Subject: Passive 2U CPU heatsink for our next server

Hello,

We build 2U rack servers and need a heatsink with no fan of its own for one processor in the narrow LGA 3647 socket. We expect to buy 100,000 a year and want to pay no more than 15 euros each.

The processor gives off 205 W day and night. Its lid must stay under 85 °C with 12 l/s of ducted air at 35 °C, blown along the socket's long side. There is room for 110 mm along the air and 80 mm across, and 65 mm from the lid up to the duct. The heatsink may weigh 500 g.

The socket has no lever, so the heatsink has to press the processor down. Our bolster plate has four M4 studs, 33.7 mm either side of the socket's centre line. Two are fixed, at opposite corners, 47 mm from the middle, and must add no load. Two are at mid-length on the plate's own leaf springs and together pull with 800 to 1,330 N. The other two corners have locating posts of unequal size, which need 3.2 and 4 mm holes. These positions come from a sample, and the plate's drawing will follow. The package is 76 x 56.5 mm with a 68 x 50 mm lid. The face on the lid must be flat to 0.05 mm as delivered.

Technicians fit the processor and heatsink as one unit, one way round only, and must be able to part them again. They use a T30 driver 8 mm across, from above, at 1.36 N m. No fastener may come loose in the server, and each should find its stud when the unit is put down 0.5 mm out of place. The tightening order should be readable from above. Any plastic thicker than 0.5 mm must meet UL 94 V-0.

Regards,
Server hardware purchasing

The designer's answer:

**Where the 50 degrees go**

The lid may be 50 K above the inlet air. At 12 l/s the air itself warms by 205 / (1.15 x 1,005 x 0.012) = 15 K. The rest must cover the fins, the spreading of heat from a small chip, and the grease.

Fins 0.4 mm thick at 2.04 mm pitch leave 1.64 mm channels. In these the air takes up about 60 W/m²K. There are 22 long fins of about 6,000 mm² and 28 short ones of about 1,800 mm². Counting both faces, that is about 0.36 m², so the fins need only 205 / (60 x 0.36) = 9.5 K over the air, provided the whole fin is warm.

That proviso decides the layout. A 59.2 mm aluminium fin heated only at its foot works at about 45% (mL = 2.1). Fins skived from a solid base lose for that reason. A vapour chamber spreads heat well over the base but still feeds the fins from the foot, and it is a costly part for a 15 euro product. Heat pipes carry the heat up into the fins.

**Four pipes in an 80 mm width**

Shared equally, the load is 205 / 4 = 51 W a pipe. A bent 6 mm pipe is estimated to carry about 56 W. Three pipes would need 68 W each, so there are four. That leaves under a tenth to spare, and the legs nearest the middle of the chip may take more than an equal share. Each pipe's load must be worked out, and the pipe maker must confirm the limit with these bends.

Each pipe is a U. One leg lies over the processor and the other crosses the fins. If the bends stood outside a full-width stack, each would add 15 mm (12 radius plus half a pipe) beyond fins that reach 36.7 mm from the middle. That makes 103 mm against 80. So the bends go inside the fin width. A centre stack 44.9 mm wide takes the straight legs, and four short side stacks slide over the bends and tips.

Two pipes bend at the front and two at the back, one either side of each middle nut. Over the chip the legs lie at x = ±5.5 and ±16. A riser at 5.5 would run into the nut, so the front pipes step out to ±14.5 first. Their risers then slant outwards, towards the ends of the fins. The upper legs cross at heights of 41, 26, 44.5 and 23 mm, two high and two low, to spread heat over the fin.

The bend radius is 12 mm, two diameters. Three diameters would need 36 mm of riser for two bends, and the low pipes have only 26 and 30 mm.

**Copper only where the heat is dense**

A copper base would add about 140 g and take the heatsink to about 590 g. The base is therefore aluminium with a copper block let into it. The block has a 70 x 53 mm face that covers the lid. The pipes lie half sunk in its grooves, with 1.65 mm of copper beneath them.

**Pressing with 1,330 N without trusting solder**

The sprung studs pull 665 N on each middle nut. If the block were only soldered in, that force would try to peel the joint. Instead the block has a 2 mm flange under a ledge in the base, so the clamp presses the joint shut. The average pressure there is under 1 MPa.

The bolster plate already has the springs, so the heatsink has none. The nuts bottom on their studs, and the springs set the force. At the fixed corner studs the nuts are to stop 0.5 mm clear of their collars. With that gap they keep the base from tipping and put no load on the processor.

All four nuts are the same. Each 5.4 mm shank passes through a 5.8 mm hole and is flared to 6.6 mm, so it turns and rises but cannot leave. A corner nut rises 4.2 mm and a middle one 2.1 mm. The mouth is a 5.2 mm funnel. With the play in the hole it accepts (5.2 - 4) / 2 + 0.2 = 0.8 mm of error.

The side fins stop 5 mm short of each corner nut's axis, and an 11.5 mm shaft parts them over each middle nut.

**Holding the processor until it is clamped**

A plastic carrier snaps under the base and holds the package by four hooks. A hook standing straight down from the frame, 4.8 mm long and 1.3 mm thick, would strain by 1.5 x 1.3 x 0.7 / 4.8² = 5.9% to pass its 0.7 mm barb, too much for PC-ABS. Each hook therefore sits at the end of a 10 mm arm, which brings this to 1.5 x 1.3 x 0.7 / 10² = 1.4%. A peg lets the carrier onto the base one way round, and unequal post holes let it onto the bolster plate one way round. A 7 mm slot admits a screwdriver to break the grease.

**Making 100,000 a year**

- Fins: aluminium 1050, stamped, folded and locked together in progressive dies. The folds set the pitch, close the channels and give solder a foot. Folds need straight edges, and collars need plain round holes.
- Base: die cast in A380. It needs draft, radii and walls under 5 mm. Only the fin seat and nut holes are machined. Milling the whole plate would cost more at this volume.
- Block: blanked from 5 mm copper strip, then stepped and grooved. The extra 0.3 mm is cut off the contact face after soldering, since heating may warp it.
- Nuts: cold headed with their recess, then drilled and tapped. The collars are turned, the washers stamped.
- Carrier: moulded in PC-ABS V0, with windows through which the mould forms the barbs, so it needs no slides.
- Label: PET film, printed and die cut.

Base, fins, collars and pipes are nickel plated so that tin-bismuth solder wets them. Pipes, solder and grease are bought. The grease is a 66 x 48 x 0.1 mm film of 4 W/mK, which costs about 1.6 K if the heat is even.

**One reflow, then the face**

1. Put paste on the block and lay the base over it.
2. Slide two pipes into the centre stack from the front and two from the back, and inject paste.
3. Push the side stacks over the bends and tips, and lower the fins onto the base.
4. Set in the two collars, clamp and reflow.
5. Cut the contact face flat and wash.
6. Lay the washers, drop in the nuts and flare their ends from below.
7. Add the label, grease and carrier.

**Check against the brief**

- 205 W with the lid under 85 °C: to be tested. The estimate is 83 °C, a thin margin.
- Room 110 x 80 x 65 mm: met, at 108 x 78 mm and 64.3 mm over the lid with grease and label.
- Mass 500 g: met, at about 450 g (fins 210, block 96, pipes 66, base 62, the rest about 20).
- Clamp of 1,330 N: not met yet, and to be tested. The base is estimated to see up to 140 MPa in tension against a yield of 160, and one spot at the top edge of a middle nut's hole passes yield in compression. The base must be thickened round these holes and its stress worked out again. A solder notch over their pipe slot would put the front left fins in doubt from about 1,070 N. The slot has none, as the pipe isn't soldered there, but before release the fins must still be shown to bear 1,330 N at the slot's round end.
- No load from the corner studs: to be tested. The 0.5 mm gap depends on the studs' shoulder height, which must be checked against the bolster plate's drawing, as must the stud positions.
- Face flat to 0.05 mm: to be tested. The final cut aims at 0.03.
- 8 mm driver: met, with 10 mm clear at the corners and 11.5 at the middle.
- 1.36 N m: to be tested. A nut has 5.4 mm of thread, and how much of it each stud fills depends on the plate's drawing.
- Captive fasteners: met, a 6.6 mm flare under a 5.8 mm hole. Whether the nuts stay tight in a running server is to be tested.
- Put down 0.5 mm out: met, at 0.8 mm.
- One way round: met by two keys in the package's notches, the peg and the post holes.
- One unit: not met yet. The hooks hold the package, but the weak spot is the latches to the base: about 1.5 N at a tip frees one, so a knock could do it. That the other three then hold isn't shown. Before release the latches need deeper barbs or a thicker section that still bends without cracking.
- Parting the processor: to be tested with the screwdriver slot.
- Tightening order: to be tested. The 72 x 44 mm label, so far drawn blank, is to be printed with a plan of the four nuts, numbered 1 and 2 at the corners and 3 and 4 in the middle. The corner nuts come first because they keep the base from tipping.
- UL 94 V-0: to be tested at the 0.9 mm latches.
- 15 euros: not costed. Quotes for the pieces and the assembly are needed before release. The stamped fins, cast base, single reflow and mould without slides serve it.

design.py (build123d, millimetres) builds the pieces and their assembly, and ends with product, the parts list, where each made piece names the folder of its shop programs. Its other words: bodies: what moves as one, the first standing still; joins: how the copies of a body hold; joints: a tree, each at 0 in the pose drawn; stops: copies that meet at the end of a range; order: each copy with the way it comes from, and how far; show: about six seconds of the product at work; stands: false if it is held, hung or bolted down; mounted: what a wall, door or bench holds; set: formed after fitting; prop: only held or worked on; part_of: the larger machine; carries: the load of its use; yearly: how many are made in a year; spec: the ratings, loads, sizes and flows of such a product; tools: tool points with their payload.

FILE: design.py
"""Passive 2U heat sink for a 205 W processor in the narrow LGA 3647 socket. Air runs along x."""
import math
from collections import namedtuple

from build123d import *


LENGTH, WIDTH, HEIGHT = 108, 78, 64  # the height counts from the contact face
FRONT, BACK, LEFT, RIGHT = -1, 1, -1, 1

# Base
BASE_T, BASE_R, CORNER_CHAMFER = 4.5, 1, 3
DRAFT_OUT, DRAFT_IN, CAST_R = 2.5, 5, 0.5
RELIEF_X, RELIEF_Y, RELIEF_DEPTH = 42, 28.5, 2  # the corners clear the carrier's rims
MID_NOTCH_W, MID_NOTCH_DEPTH = 8.5, 1
MID_POCKET_W, MID_POCKET_DEPTH = 7.6, 1.8  # room for the end of a middle nut
END_NOTCH_Y, END_NOTCH_W, END_NOTCH_DEPTH = 31.2, 5.4, 1.7
POST_WINDOW_L, POST_WINDOW_W, POST_WINDOW_R = 9, 8, 2.5
CHANNEL_W, CHANNEL_DEPTH, CHANNEL_R, CHANNEL_END, BEND_PLAY = 7.6, 3.4, 2.5, 28, 0.3  # under each pipe's bend
PEG_AT, PEG_D, PEG_H, PEG_PLAY = (49, -22), 2, 2, 0.5  # the carrier fits one way round only

# Contact block: its boss fills a window in the base, and the base bears on its flange, so the solder need carry no load
BLOCK_L, BLOCK_W, FLANGE_T, BLOCK_R = 70, 53, 2, 3
BOSS_L, BOSS_W = 48, 44
BLOCK_PROUD, BLOCK_PLAY, SOLDER_GAP = 0.3, 0.2, 0.1
BLOCK_T = BLOCK_PROUD + BASE_T - SOLDER_GAP
RECESS_DEPTH = FLANGE_T - BLOCK_PROUD
GREASE_L, GREASE_W, GREASE_T = 66, 48, 0.1

# Fins; heights count from the top of the base
FIN_T, PITCH, FOLD_R = 0.4, 2.04, 0.25
FIN_H = HEIGHT - BASE_T - BLOCK_PROUD
CENTRE_FINS, SIDE_FINS = 22, 7
CENTRE_Y = CENTRE_FINS * PITCH / 2
SIDE_Y = CENTRE_Y + SIDE_FINS * PITCH
CENTRE_L, FIN_R = 106, 2.5
NICK_ZS, NICK_R, NICK_DEPTH = (9, 50.5), 1, 0.5  # in the centre fins' ends, where the die's cuts meet
SIDE_L, SIDE_TOP_L, STEP_LOW, STEP_HIGH, STEP_R = 84, 77.5, 46, 50, 2
TOP_GAP_X, TOP_GAP_W, FOOT_SETBACK = 23.6, 2.8, 1
INNER_LOCK_X, OUTER_LOCK_X, LOCK_EYE = 11.7, 32.6, 0.9
LOCK_NECK, LOCK_HEAD, LOCK_REACH, LOCK_SEAM = 3, 4, 1.2, 0.08
SHAFT_W = 11.5  # the driver's way to a middle nut; it parts the inner three side fins too, as the die zips six at least
PIPE_HOLE_D, PIPE_SLOT_W = 6.2, 7
SOLDER_NOTCH_W, SOLDER_NOTCH_H = 2.2, 5.8  # no collar can be drawn round a notch, so the side fins' holes are plain
SOLDER_HOLE_UP = 6.1  # the centre fins take their solder paste through a hole over each collar

# Heat pipes, round throughout: the side of the bend, x of its foot, x and height of the upper leg
Pipe = namedtuple("Pipe", "side foot x z")
PIPES = {"A": Pipe(FRONT, -14.5, -34, 41), "B": Pipe(BACK, -16, -16, 26),
         "C": Pipe(BACK, 16, 16, 44.5), "D": Pipe(FRONT, 14.5, 34, 23)}
PIPE_D, TIP_Y, TIP_R, SEAL_D, SEAL_H = 6, 38.5, 2, 1.5, 0.3
BEND_R = 2 * PIPE_D  # the pipe maker's least radius; the low pipes have no room for three diameters
BEND_Y = CENTRE_Y + 0.2
LEG_X, JOG_Y = 5.5, 17  # the front pipes step in at 45 degrees, so that four legs lie evenly over the die
LEG_ENDS = {FRONT: 20, BACK: -10}  # y of the lower legs' tips
GROOVE_D, GROOVE_RUN_ON = 6.3, 0.6  # the legs lie half sunk in the block, bedded in solder
ARCH_L, ARCH_H = 40, PIPE_D / 2 + SOLDER_GAP  # the centre fins straddle the legs

# Captive nuts for the M4 studs of the LGA 3647 bolster plate
NUT_X, NUT_Y = 47, 33.7  # to be checked against the bolster plate's drawing
HEAD_D, HEAD_H, HEAD_EDGE, CUP_D, CUP_DEPTH = 8, 5.8, 0.3, 7, 1
TORX_A, TORX_B, TORX_FLUTE_R, TORX_TIP_R, TORX_DEPTH = 5.6, 4.05, 1, 0.3, 4  # ISO 10664 T30, with plain arcs for its lobes
THREAD_D, THREAD_PITCH = 4, 0.7
SHANK_D, SHANK_HOLE = 5.4, 5.8  # the play lets each nut find its stud
FLARE_D, FLARE_H = 6.6, 0.5
FUNNEL_D, MOUTH_D, MOUTH_DEPTH = 5.2, 4.2, 2.5  # a funnel and a plain bore line the nut up before the threads meet
CORNER_FLOAT = 6 * THREAD_PITCH  # a corner nut rises right off its fixed stud
MIDDLE_FLOAT = 3 * THREAD_PITCH  # the rest of a middle nut's turns are the stroke of its sprung stud
WASHER_D, WASHER_T = 9, 0.8
SHANK_L = WASHER_T + BASE_T - MID_POCKET_DEPTH + MIDDLE_FLOAT + FLARE_H
CORNER_SEAT, CORNER_SLACK = 3.2, 0.5  # a corner nut bottoms on its stud clear of its collar, so only the springs load the socket
COLLAR_D, COLLAR_H, COLLAR_EDGE = 9, CORNER_SEAT - CORNER_SLACK, 0.2
COLLAR_HOLE, SPIGOT_D, SPIGOT_L, COLLAR_BORE = 8, 7.9, BASE_T - RELIEF_DEPTH, 7
COLLAR_LIP = SHANK_L - FLARE_H - CORNER_FLOAT

# LGA 3647 processor package
PACKAGE_L, PACKAGE_W, SUBSTRATE_T = 76, 56.5, 1.5
LID_L, LID_W, LID_H, LID_STEP, LID_INSET = 68, 50, 4, 1.2, 1.5
KEY_X, KEY_NOTCH_R = 22, 1.2  # notches in its edges
KEYS = [(KEY_X, PACKAGE_W / 2), (KEY_X, -PACKAGE_W / 2)]

# Carrier
CARRIER_L, CARRIER_W, CARRIER_T = LENGTH, 77, 1.2
WAIST_L, WAIST_W, END_GAP_W, END_GAP_DEPTH = 70, 72, 36, 3
STUD_GAP_W, STUD_GAP_Y = 11, 29.8
CARRIER_PLAY, FENCE_PLAY, BLOCK_GAP = 0.2, 0.05, 0.5
RIM_T, RIM_H, RIM_Y, PLASTIC_DRAFT, ROOT_R = 1.2, 1.4, 36, 1, 0.35
STUD_HOLE_D, POST_HOLE_DS = 6, (3.2, 4)  # the bolster's unequal posts key the carrier
RIB_X, RIB_Y, RIB_H, RIB_L = 41, PACKAGE_W / 2 + FENCE_PLAY, 3, 100  # a rib round the package, run out to the latches
FENCE_L, FENCE_H, END_FENCE_L, END_FENCE_Y, KEY_W, KEY_DEPTH = 10, 4.5, 6, 8, 1.1, 0.8
PRY_W, PRY_DEPTH = 7, 1.8  # a screwdriver reaches the lid's step here and breaks the grease
BARB_SLOPE, BARB_LAND, LATCH_TIP, TIP_TAPER, LATCH_WINDOW = 0.05, 0.6, 0.9, 0.5, 1.3
LATCH_T, LATCH_BARB, LATCH_REACH = 0.9, 0.4, BASE_T + 0.3  # the frame's edge twists with a latch, which halves its strain
POST_LATCH_W, POST_LATCH_H, END_LATCH_W, END_LATCH_H = 3.5, 9.5, 4.8, 8.5
LUG_T, LUG_W, LUG_H, LUG_OUT, LUG_ANGLE = 1.5, 3, 9, 3.2, 135  # a lug locates it in each post window
HOOK_T, HOOK_BARB, HOOK_W, HOOK_H = 1.3, 0.7, 5, 7.7
HOOK_ARM, HOOK_GAP, BAY_L = 10, 1.5, 10  # each hook is the end of a spring arm that runs in from the rib
HOOK_Y = RIB_Y - HOOK_ARM
HOOK_REACH = BLOCK_PROUD + GREASE_T + LID_H + SUBSTRATE_T + 0.1

LABEL_L, LABEL_W, LABEL_T, LABEL_R = 72, 44, 0.2, 1.5

BASE_Z = HOOK_H
DECK_Z = BASE_Z + BASE_T
CORNER_NUTS = [(NUT_X, -NUT_Y), (-NUT_X, NUT_Y)]
MIDDLE_NUTS = [(0, NUT_Y), (0, -NUT_Y)]
POSTS = [(NUT_X, NUT_Y), (-NUT_X, -NUT_Y)]
STANDING = (Align.CENTER, Align.CENTER, Align.MIN)
HANGING = (Align.CENTER, Align.CENTER, Align.MAX)


def riser(pipe):
    """The two corners of a pipe's bend; z = 0 is the top of the base."""
    y = pipe.side * (BEND_Y + BEND_R)
    return [(pipe.foot, y, 0), (pipe.x, y, pipe.z)]


def lower_leg(pipe, run_on=0):
    """The corners of a pipe's way over the block, from its tip to under its riser."""
    x = math.copysign(LEG_X, pipe.foot) if pipe.side == FRONT else pipe.foot
    jog = [(x, abs(pipe.foot - x) - JOG_Y), (pipe.foot, -JOG_Y)] if pipe.side == FRONT else []
    return [(x, LEG_ENDS[pipe.side] - pipe.side * run_on), *jog, riser(pipe)[0]]


def route(corners):
    with BuildLine(mode=Mode.PRIVATE) as path:
        if len(corners) > 2:
            FilletPolyline(corners, radius=BEND_R)
        else:
            Line(corners)
    return path.wire()


def pipe_route(pipe):
    return route([*lower_leg(pipe), riser(pipe)[1], (pipe.x, -pipe.side * TIP_Y, pipe.z)])


def rod(path, d, end_r=0):
    """A round section along a path."""
    with BuildPart(mode=Mode.PRIVATE) as bar:
        with BuildSketch(Plane(path @ 0, z_dir=path % 0)):
            Circle(d / 2)
        sweep(path=path)
        if end_r:
            fillet(bar.faces().filter_by(GeomType.PLANE).edges(), end_r)
    return bar.part


def keyed_outline(length, width, cut_corners=1):
    """A rectangle with the pin 1 corner cut off, or that and the one across from it."""
    with BuildSketch(mode=Mode.PRIVATE) as outline:
        Rectangle(length, width)
        across, *others, pin_1 = outline.vertices().sort_by(Axis((0, 0, 0), (1, -1, 0)))
        corners = [pin_1, across, *others]
        chamfer(corners[:cut_corners], CORNER_CHAMFER)
        fillet(corners[cut_corners:], BASE_R)
    return outline.sketch


def base_outline():
    with BuildSketch(mode=Mode.PRIVATE) as outline:
        add(keyed_outline(LENGTH, WIDTH, cut_corners=2))
        with Locations((0, WIDTH / 2), (0, -WIDTH / 2)):
            Rectangle(MID_NOTCH_W, 2 * MID_NOTCH_DEPTH, mode=Mode.SUBTRACT)
        with Locations((LENGTH / 2, -END_NOTCH_Y), (-LENGTH / 2, END_NOTCH_Y)):
            Rectangle(2 * END_NOTCH_DEPTH, END_NOTCH_W, mode=Mode.SUBTRACT)
    return outline.sketch


def cored(plan, depth, up=1):
    """The room that the die's steel leaves in the base: drafted, with a radius at its floor."""
    with BuildPart(mode=Mode.PRIVATE) as room:
        extrude(plan, amount=depth, dir=(0, 0, up), taper=DRAFT_IN)
        fillet(room.edges().group_by(Axis.Z)[-1 if up > 0 else 0], CAST_R)
    return room.part


def channel(pipe):
    """The room in the base for the start of a pipe's bend: a notch in the ledge, then a trough that rises with the pipe."""
    start = BOSS_W / 2 - 2 * CHANNEL_R
    with BuildPart(mode=Mode.PRIVATE) as room:
        with Locations((0, 0, BASE_T)):
            add(rod(route([(pipe.foot, pipe.side * BOSS_W / 2), *riser(pipe)]), PIPE_D + 2 * BEND_PLAY))
        split(bisect_by=Plane.XY.offset(BASE_T), keep=Keep.BOTTOM)
        with BuildSketch(Plane.XY.offset(BASE_T), mode=Mode.PRIVATE) as plan:
            with Locations((pipe.foot, pipe.side * (start + CHANNEL_END) / 2)):
                RectangleRounded(CHANNEL_W, CHANNEL_END - start, CHANNEL_R)
        add(cored(plan.sketch, CHANNEL_DEPTH, up=-1))
    return room.part


def boss_window():
    gap = BLOCK_PLAY + (BASE_T - RECESS_DEPTH) * math.tan(math.radians(DRAFT_OUT))
    with BuildPart(mode=Mode.PRIVATE) as room:
        with BuildSketch(Plane.XY.offset(BASE_T)):
            RectangleRounded(BOSS_L + 2 * gap, BOSS_W + 2 * gap, BLOCK_R + gap)
        extrude(amount=-BASE_T, taper=DRAFT_OUT)
    return room.part


def block_recess():
    """The radius at its floor lies outside the block's flange, which seats on the flat ledge."""
    gap = BLOCK_PLAY + CAST_R + RECESS_DEPTH * math.tan(math.radians(DRAFT_IN))
    with BuildSketch(mode=Mode.PRIVATE) as plan:
        RectangleRounded(BLOCK_L + 2 * gap, BLOCK_W + 2 * gap, BLOCK_R + gap)
    return cored(plan.sketch, RECESS_DEPTH)


def base_casting():
    with BuildPart() as base:
        with BuildSketch(Plane.XY.offset(BASE_T)):
            add(base_outline())
        extrude(amount=-BASE_T, taper=DRAFT_OUT)
        with BuildSketch(mode=Mode.PRIVATE) as relief:
            RectangleRounded(LENGTH - 2 * RELIEF_X, WIDTH - 2 * RELIEF_Y, BASE_R)
        with GridLocations(LENGTH, WIDTH, 2, 2):
            add(cored(relief.sketch, RELIEF_DEPTH), mode=Mode.SUBTRACT)
        with BuildSketch(mode=Mode.PRIVATE) as pocket:
            SlotCenterToCenter(WIDTH - 2 * NUT_Y, MID_POCKET_W, rotation=90)
        with GridLocations(0, WIDTH, 1, 2):
            add(cored(pocket.sketch, MID_POCKET_DEPTH), mode=Mode.SUBTRACT)
        with BuildSketch(Plane.XY.offset(BASE_T)):
            with Locations(*POSTS):
                RectangleRounded(POST_WINDOW_L, POST_WINDOW_W, POST_WINDOW_R)
        extrude(amount=-BASE_T, taper=-DRAFT_OUT, mode=Mode.SUBTRACT)
        with BuildSketch(mode=Mode.PRIVATE) as keyhole:
            with Locations(PEG_AT):
                Circle(PEG_D / 2 + PEG_PLAY)
        add(cored(keyhole.sketch, PEG_H + PEG_PLAY), mode=Mode.SUBTRACT)
        add([block_recess(), boss_window(), *map(channel, PIPES.values())], mode=Mode.SUBTRACT)
    return base.part


def make_base():
    with BuildPart() as base:
        add(base_casting())
        with Locations(*CORNER_NUTS):
            Hole(COLLAR_HOLE / 2)
        with Locations(*MIDDLE_NUTS):
            Hole(SHANK_HOLE / 2)
    return base.part


def make_contact_block():
    """Its underside, cut flat after soldering, lies on the LGA 3647 processor's lid."""
    with BuildPart() as block:
        with BuildSketch():
            RectangleRounded(BLOCK_L, BLOCK_W, BLOCK_R)
        extrude(amount=FLANGE_T)
        with BuildSketch():
            RectangleRounded(BOSS_L, BOSS_W, BLOCK_R)
        extrude(amount=BLOCK_T)
        with Locations((0, 0, BLOCK_T + SOLDER_GAP)):
            for pipe in PIPES.values():
                add(rod(route(lower_leg(pipe, GROOVE_RUN_ON)), GROOVE_D, PIPE_D / 2), mode=Mode.SUBTRACT)
    return block.part


def make_heat_pipe(pipe):  # drawn solid
    """A sealed copper pipe with a sintered wick and water; z = 0 is the top of the base."""
    with BuildPart() as tube:
        add(rod(pipe_route(pipe), PIPE_D, TIP_R))
        with Locations(Plane((pipe.x, -pipe.side * TIP_Y, pipe.z), z_dir=(0, -pipe.side, 0))):
            Cylinder(SEAL_D / 2, SEAL_H, align=STANDING)
    return tube.part


Fin = namedtuple("Fin", "face folds locks collars")  # a fin's outline, its fold lines, x of its locks, centres of its collars


def fold(x0, x1, z, gaps=()):
    """A folded edge from x0 to x1, as the lines that are left between its gaps (x, width)."""
    stops = sorted([x0, x1, *[x + way * width / 2 for x, width in gaps for way in (-1, 1) if x0 < x < x1]])
    return [((a, z), (b, z)) for a, b in zip(stops[::2], stops[1::2])]


def centre_fin():
    end, locks, collars = CENTRE_L / 2, [-OUTER_LOCK_X, OUTER_LOCK_X], [(pipe.x, pipe.z) for pipe in PIPES.values()]
    eyes = [(x, LOCK_EYE) for x in locks]
    with BuildSketch(mode=Mode.PRIVATE) as fin:
        Rectangle(CENTRE_L, FIN_H, align=(Align.CENTER, Align.MIN))
        fillet(fin.vertices().group_by(Axis.Y)[-1], FIN_R)
        RectangleRounded(ARCH_L, 2 * ARCH_H, FOOT_SETBACK, mode=Mode.SUBTRACT)
        with Locations(*[(way * (end + NICK_R - NICK_DEPTH), z) for way in (LEFT, RIGHT) for z in NICK_ZS]):
            Circle(NICK_R, mode=Mode.SUBTRACT)
        with Locations(*collars):
            Circle(PIPE_HOLE_D / 2, mode=Mode.SUBTRACT)
            with Locations((0, SOLDER_HOLE_UP)):
                Circle(SOLDER_NOTCH_W / 2, mode=Mode.SUBTRACT)
    arch, inner, outer = ARCH_L / 2 - FOOT_SETBACK, ARCH_L / 2 + FOOT_SETBACK, end - FOOT_SETBACK
    folds = fold(FIN_R - end, end - FIN_R, FIN_H, eyes) + fold(-outer, -inner, 0, eyes) + fold(inner, outer, 0, eyes) + fold(-arch, arch, ARCH_H)
    return Fin(fin.face(), folds, locks, collars)


def side_fin(side, hand):
    """A slot takes the pipe that bends on this side; the tip of the one that bends on the other is soldered in a hole."""
    pipes = {pipe.side: pipe for pipe in PIPES.values() if pipe.x * hand > 0}
    bent, tip = pipes[side], pipes[-side]
    corners = [(SHAFT_W / 2, 0), (SIDE_L / 2, 0), (SIDE_L / 2, STEP_LOW), (SIDE_TOP_L / 2, STEP_HIGH), (SIDE_TOP_L / 2, FIN_H), (SHAFT_W / 2, FIN_H)]
    with BuildSketch(mode=Mode.PRIVATE) as fin:
        Polygon(*[(hand * x, z) for x, z in corners[::hand]], align=None)
        _, low, high, top = fin.vertices().group_by(Axis.Y)
        fillet(low + high, STEP_R)
        fillet(top, FIN_R)
        SlotCenterPoint((bent.foot, 0), (bent.x, bent.z), PIPE_SLOT_W, mode=Mode.SUBTRACT)
        with Locations((tip.x, tip.z)):
            Circle(PIPE_HOLE_D / 2, mode=Mode.SUBTRACT)
        with Locations((tip.x, tip.z + SOLDER_NOTCH_H / 2)):
            SlotOverall(SOLDER_NOTCH_H, SOLDER_NOTCH_W, rotation=90, mode=Mode.SUBTRACT)
    locks = [hand * INNER_LOCK_X, hand * OUTER_LOCK_X]
    eyes = [(x, LOCK_EYE) for x in locks]
    feet, *_, top = fin.edges().filter_by(Axis.X).group_by(Axis.Y)
    folds = fold(*sorted(v.X for v in top.vertices()), FIN_H, [*eyes, (hand * TOP_GAP_X, TOP_GAP_W)])
    for foot in feet:
        a, b = sorted(v.X for v in foot.vertices())
        folds += fold(a + FOOT_SETBACK, b - FOOT_SETBACK, 0, eyes[1:])
    return Fin(fin.face(), folds, locks, [])


def lock_seam():
    """The seam round a lock: a fold's dovetail tongue reaches over the next fin's edge and lies in a socket of its fold."""
    with BuildPart(mode=Mode.PRIVATE) as seam:
        with BuildSketch():
            for play, mode in ((LOCK_SEAM, Mode.ADD), (0, Mode.SUBTRACT)):
                neck, head = LOCK_NECK / 2 + play, LOCK_HEAD / 2 + play
                Polygon((-neck, 0), (neck, 0), (head, LOCK_REACH + play), (-head, LOCK_REACH + play), align=None, mode=mode)
        extrude(amount=-FIN_T)
    return seam.part


def fin_stack(fin, count):
    """Zipper fins from y = 0 on: each one's folds and collars reach the next, and its tongues lock into it."""
    planes, depth = [n * PITCH for n in range(count)], count * PITCH
    with BuildPart(mode=Mode.PRIVATE) as stack:
        with BuildSketch(*[Plane.XZ.offset(-y) for y in planes]):
            add(fin.face)
        extrude(amount=-FIN_T)
        with BuildSketch(Plane.XZ):
            for (x0, z), (x1, _) in fin.folds:
                with Locations(((x0 + x1) / 2, z)):
                    Rectangle(x1 - x0, 2 * FIN_T)
            for centre in fin.collars:
                with Locations(centre):
                    Circle(PIPE_HOLE_D / 2 + FIN_T)
            add(fin.face, mode=Mode.INTERSECT)
        extrude(amount=-depth)
        for (x0, z), (x1, _) in fin.folds:
            if z == FIN_H:  # the outside radius of a top fold
                with BuildSketch(Plane.YZ.offset(x0)):
                    with Locations(*[(y + FOLD_R, FIN_H - FOLD_R) for y in planes]):
                        Rectangle(FOLD_R, FOLD_R, align=(Align.MAX, Align.MIN))
                        Circle(FOLD_R, mode=Mode.SUBTRACT)
                extrude(amount=x1 - x0, mode=Mode.SUBTRACT)
        with Locations(*[(x, y, FIN_H) for x in fin.locks for y in planes[1:]]):  # the foot folds lock alike
            add(lock_seam(), mode=Mode.SUBTRACT)
    return stack.part


def make_centre_fins():
    return fin_stack(centre_fin(), CENTRE_FINS)


def make_side_fins(side, hand):
    return fin_stack(side_fin(side, hand), SIDE_FINS)


def torx():
    with BuildSketch(mode=Mode.PRIVATE) as star:
        Circle(TORX_A / 2)
        with PolarLocations(TORX_B / 2 + TORX_FLUTE_R, 6):
            Circle(TORX_FLUTE_R, mode=Mode.SUBTRACT)
        fillet(star.vertices(), TORX_TIP_R)
    return star.sketch


def make_nut(flared=True):
    """z = 0 is the face that bears. The shank's end is flared after fitting, which makes the nut captive and forms its funnel."""
    funnel = (FUNNEL_D**2 + FUNNEL_D * MOUTH_D - 2 * MOUTH_D**2) / 3
    spare = FLARE_H * (FLARE_D**2 - SHANK_D**2 - funnel) / (SHANK_D**2 - MOUTH_D**2)
    with BuildPart() as nut:
        Cylinder(HEAD_D / 2, HEAD_H, align=STANDING)
        chamfer(nut.edges().filter_by(GeomType.CIRCLE), HEAD_EDGE)
        Cylinder(SHANK_D / 2, SHANK_L if flared else SHANK_L + spare, align=HANGING)
        if flared:
            with Locations((0, 0, -SHANK_L)):
                Cylinder(FLARE_D / 2, FLARE_H, align=STANDING)
                Cone(FUNNEL_D / 2, MOUTH_D / 2, FLARE_H, align=STANDING, mode=Mode.SUBTRACT)
        with Locations((0, 0, MOUTH_DEPTH - SHANK_L)):
            Cylinder(MOUTH_D / 2, SHANK_L, align=HANGING, mode=Mode.SUBTRACT)
            Cone(MOUTH_D / 2, 0, MOUTH_D / 2, align=STANDING, mode=Mode.SUBTRACT)
        with Locations((0, 0, HEAD_H)):
            Cone(TORX_A / 2 + TORX_TIP_R, CUP_D / 2, CUP_DEPTH, align=HANGING, mode=Mode.SUBTRACT)
            Hole(THREAD_D / 2)
        with BuildSketch(Plane.XY.offset(HEAD_H)):
            add(torx())
        extrude(amount=-TORX_DEPTH, mode=Mode.SUBTRACT)
    return nut.part

def make_collar():
    """The raised guide of a corner nut, soldered into the base; the nut's flare stops under its lip."""
    with BuildPart() as collar:
        Cylinder(COLLAR_D / 2, COLLAR_H, align=STANDING)
        chamfer(collar.edges().sort_by(Axis.Z)[-1], COLLAR_EDGE)
        Cylinder(SPIGOT_D / 2, SPIGOT_L, align=HANGING)
        Hole(SHANK_HOLE / 2)
        with Locations((0, 0, COLLAR_H - COLLAR_LIP)):
            Cylinder(COLLAR_BORE / 2, COLLAR_H + SPIGOT_L, align=HANGING, mode=Mode.SUBTRACT)
    return collar.part


def make_washer():
    with BuildPart() as washer:
        Cylinder(WASHER_D / 2, WASHER_T, align=STANDING)
        Hole(SHANK_HOLE / 2)
    return washer.part


# The carrier's catches: where the caught edge lies (the barb points along x), width, thickness, reach to the barb, barb, height
Catch = namedtuple("Catch", "place width thickness reach barb height")
LATCHES = [Catch(Rot(0, 0, turn) * place, width, LATCH_T, LATCH_REACH, LATCH_BARB, height) for turn in (0, 180) for place, width, height in (
    (Pos(NUT_X + POST_WINDOW_L / 2, NUT_Y), POST_LATCH_W, POST_LATCH_H),
    (Pos(LENGTH / 2 - END_NOTCH_DEPTH, -END_NOTCH_Y) * Rot(0, 0, 180), END_LATCH_W, END_LATCH_H))]
HOOKS = [Catch(Rot(0, 0, turn) * Pos(PACKAGE_L / 2, y) * Rot(0, 180, 0), HOOK_W, HOOK_T, HOOK_REACH, HOOK_BARB, HOOK_H)
         for turn in (0, 180) for y in (-HOOK_Y, HOOK_Y)]


def barbed_post(catch):
    """A post with a barb and a lead-in ramp."""
    _, width, thickness, reach, barb, height = catch
    slope, back = math.tan(math.radians(PLASTIC_DRAFT)), -CARRIER_PLAY - thickness
    rows = [(0, -CARRIER_PLAY, 0), (reach, reach * slope - CARRIER_PLAY, 0), (reach + BARB_SLOPE, barb, 0),
            (reach + BARB_LAND, barb - BARB_LAND * slope, 0), (height, back + height * slope + LATCH_TIP, TIP_TAPER)]
    with BuildPart(mode=Mode.PRIVATE) as post:
        for z, face, taper in rows:
            with BuildSketch(Plane.XY.offset(z)):
                with Locations((face, 0)):
                    Rectangle(face - back - z * slope, width - 2 * (z * slope + taper), align=(Align.MAX, Align.CENTER))
        loft(ruled=True)
    return post.part


def pry_slot():
    with BuildPart(mode=Mode.PRIVATE) as slot:
        with BuildSketch():
            with Locations((-CARRIER_L / 2, 0)):
                Rectangle(CARRIER_L - BLOCK_L, PRY_W)
        extrude(amount=-PRY_DEPTH, taper=DRAFT_IN)
    return slot.part


def make_carrier():
    """z = 0 is the underside of the base. Four hooks and a ring of fences below hold the LGA 3647 package."""
    with BuildPart() as carrier:
        with BuildSketch():
            add(keyed_outline(CARRIER_L, CARRIER_W))
            with GridLocations(0, CARRIER_W, 1, 2):
                Rectangle(WAIST_L, CARRIER_W - WAIST_W, mode=Mode.SUBTRACT)
                RectangleRounded(STUD_GAP_W, CARRIER_W - 2 * STUD_GAP_Y, BASE_R, mode=Mode.SUBTRACT)
            with Locations((-CARRIER_L / 2, 0)):
                RectangleRounded(2 * END_GAP_DEPTH, END_GAP_W, BASE_R, mode=Mode.SUBTRACT)
            RectangleRounded(BLOCK_L + 2 * BLOCK_GAP, BLOCK_W + 2 * BLOCK_GAP, BLOCK_R, mode=Mode.SUBTRACT)
            for place, d in zip(CORNER_NUTS + POSTS, (STUD_HOLE_D, STUD_HOLE_D, *POST_HOLE_DS)):
                with Locations(place):
                    Circle(d / 2, mode=Mode.SUBTRACT)
            for x, y in POSTS:  # the window beside a post latch is open to the end
                with Locations((math.copysign(CARRIER_L / 2, x), y)):
                    Rectangle(CARRIER_L - 2 * NUT_X - POST_WINDOW_L, POST_LATCH_W, mode=Mode.SUBTRACT)
            bay = HOOK_ARM + HOOK_W / 2 + HOOK_GAP  # each hook's arm swings in a bay
            with GridLocations(2 * RIB_X - BAY_L, 2 * RIB_Y - bay, 2, 2):
                RectangleRounded(BAY_L, bay, ROOT_R, mode=Mode.SUBTRACT)
        extrude(amount=-CARRIER_T)
        with BuildSketch():  # rims under the base's corners
            add(keyed_outline(CARRIER_L, CARRIER_W))
            add(keyed_outline(CARRIER_L - 2 * RIM_T, CARRIER_W - 2 * RIM_T), mode=Mode.SUBTRACT)
            Rectangle(2 * (RELIEF_X + CAST_R), CARRIER_W, mode=Mode.SUBTRACT)
            Rectangle(CARRIER_L, 2 * RIM_Y, mode=Mode.SUBTRACT)
        extrude(amount=RIM_H)
        with BuildSketch():
            with Locations(PEG_AT):
                Circle(PEG_D / 2)
        extrude(amount=PEG_H, taper=PLASTIC_DRAFT)
        with BuildSketch():  # lugs
            for (x, y), turn in zip(POSTS, (0, 180)):
                with Locations((x, y)), PolarLocations(LUG_OUT, 1, LUG_ANGLE + turn):
                    Rectangle(LUG_T, LUG_W)
        extrude(amount=LUG_H, taper=PLASTIC_DRAFT)
        fillet(carrier.edges(Select.LAST).group_by(Axis.Z)[0], ROOT_R)
        with BuildSketch() as ribs:  # ribs, and the hooks' arms with a radius at their roots
            with GridLocations(0, 2 * RIB_Y + RIM_T, 1, 2):
                Rectangle(RIB_L, RIM_T)
            with GridLocations(2 * RIB_X + RIM_T, 0, 2, 1):
                Rectangle(RIM_T, 2 * RIB_Y)
            with GridLocations(PACKAGE_L + 2 * CARRIER_PLAY + HOOK_T, RIB_Y + HOOK_Y, 2, 2):
                Rectangle(HOOK_T, HOOK_ARM)
            fillet([v for v in ribs.vertices() if abs(v.X) < RIB_L / 2 and math.isclose(abs(v.Y), RIB_Y)], ROOT_R)
        extrude(amount=-CARRIER_T - RIB_H, taper=PLASTIC_DRAFT)
        with BuildSketch(Plane.XY.offset(-CARRIER_T)):  # fences and keys for the package
            with GridLocations(2 * KEY_X, 2 * RIB_Y + RIM_T, 2, 2):
                Rectangle(FENCE_L, RIM_T)
            with GridLocations(PACKAGE_L + 2 * FENCE_PLAY + RIM_T, 2 * END_FENCE_Y, 2, 2):
                Rectangle(RIM_T, END_FENCE_L)
            with Locations(*KEYS):
                Rectangle(KEY_W, 2 * KEY_DEPTH)
        extrude(amount=-FENCE_H, taper=PLASTIC_DRAFT)
        add([catch.place * barbed_post(catch) for catch in LATCHES + HOOKS])
        for latch in LATCHES:
            with Locations(latch.place * Pos(-CARRIER_PLAY, 0)):  # the mould reaches the barb through a window
                Box(LATCH_WINDOW, latch.width, CARRIER_T, align=(Align.MIN, Align.CENTER, Align.MAX), mode=Mode.SUBTRACT)
            with BuildSketch(Plane(latch.place * Rot(90, 0, 0))):  # a radius at the root
                with Locations((-CARRIER_PLAY - LATCH_T - ROOT_R, ROOT_R)):
                    Rectangle(2 * ROOT_R, ROOT_R, align=(Align.MIN, Align.MAX))
                    Circle(ROOT_R, mode=Mode.SUBTRACT)
            extrude(amount=latch.width / 2 - ROOT_R, both=True)
        add(pry_slot(), mode=Mode.SUBTRACT)
    return carrier.part


def make_grease():
    with BuildPart() as film:
        Box(GREASE_L, GREASE_W, GREASE_T, align=HANGING)
    return film.part


def make_processor():
    """z = 0 is the top of its lid."""
    with BuildPart() as chip:
        with BuildSketch():
            RectangleRounded(LID_L, LID_W, BLOCK_R)
        extrude(amount=-LID_STEP)
        with BuildSketch(Plane.XY.offset(-LID_STEP)):
            RectangleRounded(PACKAGE_L - 2 * LID_INSET, PACKAGE_W - 2 * LID_INSET, BLOCK_R)
        extrude(amount=LID_STEP - LID_H)
        with BuildSketch(Plane.XY.offset(-LID_H)):
            Rectangle(PACKAGE_L, PACKAGE_W)
            with Locations(*KEYS):
                Circle(KEY_NOTCH_R, mode=Mode.SUBTRACT)
        extrude(amount=-SUBSTRATE_T)
    return chip.part


def make_label():  # drawn blank; its print is a plan of the nuts, numbered 1 and 2 at the corners, 3 and 4 in the middle
    with BuildPart() as label:
        with BuildSketch():
            RectangleRounded(LABEL_L, LABEL_W, LABEL_R)
        extrude(amount=LABEL_T)
    return label.part


NUT_SEATS = [(x, y, DECK_Z + COLLAR_H) for x, y in CORNER_NUTS] + [(x, y, DECK_Z + WASHER_T) for x, y in MIDDLE_NUTS]

if __name__ == "__main__":
    nut, collar, washer = make_nut(), make_collar(), make_washer()
    assembly = Compound(children=[
        Location((0, 0, BASE_Z)) * make_base(),  # Base-1
        Location((0, 0, BASE_Z - BLOCK_PROUD)) * make_contact_block(),  # Contact block-1
        Location((0, -CENTRE_Y, DECK_Z)) * make_centre_fins(),  # Centre fins-1
        Location((0, -SIDE_Y, DECK_Z)) * make_side_fins(FRONT, LEFT),  # Front left fins-1
        Location((0, -SIDE_Y, DECK_Z)) * make_side_fins(FRONT, RIGHT),  # Front right fins-1
        Location((0, CENTRE_Y, DECK_Z)) * make_side_fins(BACK, LEFT),  # Back left fins-1
        Location((0, CENTRE_Y, DECK_Z)) * make_side_fins(BACK, RIGHT),  # Back right fins-1
        Location((0, 0, DECK_Z)) * make_heat_pipe(PIPES["A"]),  # Heat pipe A-1
        Location((0, 0, DECK_Z)) * make_heat_pipe(PIPES["B"]),  # Heat pipe B-1
        Location((0, 0, DECK_Z)) * make_heat_pipe(PIPES["C"]),  # Heat pipe C-1
        Location((0, 0, DECK_Z)) * make_heat_pipe(PIPES["D"]),  # Heat pipe D-1
        *[Location((x, y, DECK_Z)) * collar for x, y in CORNER_NUTS],  # Collar
        *[Location((x, y, DECK_Z)) * washer for x, y in MIDDLE_NUTS],  # Washer
        *[Location(seat) * nut for seat in NUT_SEATS],  # Nut
        Location((0, 0, DECK_Z + FIN_H)) * make_label(),  # Label-1
        Location((0, 0, BASE_Z)) * make_carrier(),  # Carrier-1
        Location((0, 0, BASE_Z - BLOCK_PROUD)) * make_grease(),  # Grease-1
        Location((0, 0, BASE_Z - BLOCK_PROUD - GREASE_T)) * make_processor(),  # Processor-1
    ])

TIP_STACKS = {"A": "Back left fins-1", "B": "Front left fins-1", "C": "Front right fins-1", "D": "Back right fins-1"}
STACKS = ["Centre fins-1", *TIP_STACKS.values()]
PIPE_LENGTHS = {name: round(pipe_route(pipe).length) for name, pipe in PIPES.items()}
NUTS = [f"Nut-{n}" for n in (1, 2, 3, 4)]
SEATS = ["Collar-1", "Collar-2", "Washer-1", "Washer-2"]
FLOATS = {1: CORNER_FLOAT, 2: CORNER_FLOAT, 3: MIDDLE_FLOAT, 4: MIDDLE_FLOAT}
UP, DOWN = [0, 0, 1], [0, 0, -1]

product = {
    "name": "Passive 2U processor heat sink",
    "yearly": 100000,
    "part_of": "2U server",
    "stands": False,
    "mounted": ["Processor-1"],  # the socket bears the processor, and the bolster plate's studs hold the nuts
    "carries": [{"on": NUTS[2:], "newtons": 1330}],  # the bolster plate's springs pull on the middle nuts
    "pieces": {
        "Base": {"folder": "base", "material": "aluminium A380", "finish": "nickel"},
        "Contact block": {"folder": "contact_block", "material": "copper", "finish": "copper"},
        "Centre fins": {"folder": "centre_fins", "material": "aluminium 1050-H14", "finish": "nickel"},
        "Front left fins": {"folder": "front_left_fins", "material": "aluminium 1050-H14", "finish": "nickel"},
        "Front right fins": {"folder": "front_right_fins", "material": "aluminium 1050-H14", "finish": "nickel"},
        "Back left fins": {"folder": "back_left_fins", "material": "aluminium 1050-H14", "finish": "nickel"},
        "Back right fins": {"folder": "back_right_fins", "material": "aluminium 1050-H14", "finish": "nickel"},
        **{f"Heat pipe {name}": {"bought": f"heat pipe {PIPE_D} x {length}", "material": "copper", "finish": "nickel",
                                 "grams": round(0.11 * length)} for name, length in PIPE_LENGTHS.items()},
        "Collar": {"folder": "collar", "material": "free-cutting steel 11SMnPb30", "finish": "nickel"},
        "Washer": {"folder": "washer", "material": "steel DC01", "finish": "nickel"},
        "Nut": {"folder": "nut", "material": "cold-heading steel C10C", "finish": "nickel", "set": True},
        "Label": {"folder": "label", "material": "PET", "finish": "#343434 plastic"},
        "Carrier": {"folder": "carrier", "material": "PC-ABS V0", "finish": "black plastic"},
        "Grease": {"bought": f"thermal grease pad {GREASE_L} x {GREASE_W} x {GREASE_T}, 4 W/mK", "material": "silicone", "finish": "grey plastic", "grams": 0.8},
        # The server's, not sold with the heat sink; its material is that of its lid
        "Processor": {"bought": "LGA 3647 processor 205 W", "prop": True, "material": "copper", "finish": "nickel", "grams": 110},
    },
    "bodies": {"sink": ["Base-1"], **{f"nut {n}": [nut] for n, nut in enumerate(NUTS, 1)}},
    "joins": [
        # Tin-bismuth solder, reflowed in one pass in a fixture that presses the soft pipes into their grooves; it wets the nickel
        *[[piece, "Base-1", "solder"] for piece in ["Contact block-1", *STACKS, *SEATS[:2]]],
        ["Centre fins-1", "Contact block-1", "solder"],
        *[[f"Heat pipe {name}-1", other, "solder"] for name in PIPES for other in ("Contact block-1", "Centre fins-1", TIP_STACKS[name])],
        ["Label-1", "Centre fins-1", "glue"],  # self-adhesive
        ["Carrier-1", "Base-1", "snap"], ["Processor-1", "Carrier-1", "snap"],
        ["Grease-1", "Contact block-1", "glue"],  # printed on, and held by its tack
        ["Grease-1", "Processor-1", "rests"],  # pressed on by the bolster plate's springs
    ],
    # In the server each nut screws onto an M4 stud and is held by its torque; without the studs it turns and rises freely
    "joints": [{"name": f"undo {n}", "type": "turn-slide", "on": "sink", "moves": f"nut {n}", "at": seat, "axis": UP,
                "range": [0, FLOATS[n]]} for n, seat in enumerate(NUT_SEATS, 1)],
    "stops": [{"joint": f"undo {n}.slide", "at": at, "between": [nut, stop]}
              for n, (nut, seat, catch) in enumerate(zip(NUTS, SEATS, SEATS[:2] + ["Base-1"] * 2), 1)
              for at, stop in ((0, seat), (FLOATS[n], catch))],
    "order": [
        {"put": ["Contact block-1"]},
        {"put": ["Base-1"], "from": UP, "travel": 10},
        {"group": "fins", "steps": [
            {"put": ["Centre fins-1"]},
            {"put": ["Heat pipe A-1", "Heat pipe D-1"], "from": [0, FRONT, 0], "travel": 85},
            {"put": ["Heat pipe B-1", "Heat pipe C-1"], "from": [0, BACK, 0], "travel": 85},
            {"put": ["Front left fins-1", "Front right fins-1"], "from": [0, FRONT, 0], "travel": 20},
            {"put": ["Back left fins-1", "Back right fins-1"], "from": [0, BACK, 0], "travel": 20}]},
        {"put": ["@fins"], "from": UP, "travel": 15},
        {"put": SEATS[:2], "from": UP, "travel": 70},  # then reflow, and the contact face is cut flat
        {"put": SEATS[2:], "from": UP, "travel": 70},
        {"put": NUTS, "from": UP, "travel": 70},
        {"put": ["Label-1"], "from": UP, "travel": 10},
        {"put": ["Grease-1"], "from": DOWN, "travel": 10},
        {"put": ["Carrier-1"], "from": DOWN, "travel": 15},
        {"put": ["Processor-1"], "from": DOWN, "travel": 15},
    ],
    "show": [*[{"move": {f"undo {n}.slide": FLOATS[n], f"undo {n}.turn": 360 * FLOATS[n] / THREAD_PITCH}, "seconds": 0.7} for n in (4, 3, 2, 1)],
             *[{"move": {f"undo {n}.slide": 0, f"undo {n}.turn": 0}, "seconds": 0.8} for n in (1, 2, 3, 4)]],
    "spec": {
        "size": [LENGTH, WIDTH, None], "grams": 450,
        "watts": 205,  # the heat that it is rated for; it draws no power
        "mates": [[nut, "M4"] for nut in NUTS],
        "swap": {"pull": UP, "grip": "Centre fins-1", "tools": True, "undo": NUTS},
        "air": {"in": [-1, 0, 0], "watts": 205, "rise": 15, "m_s": 3},
    },
}
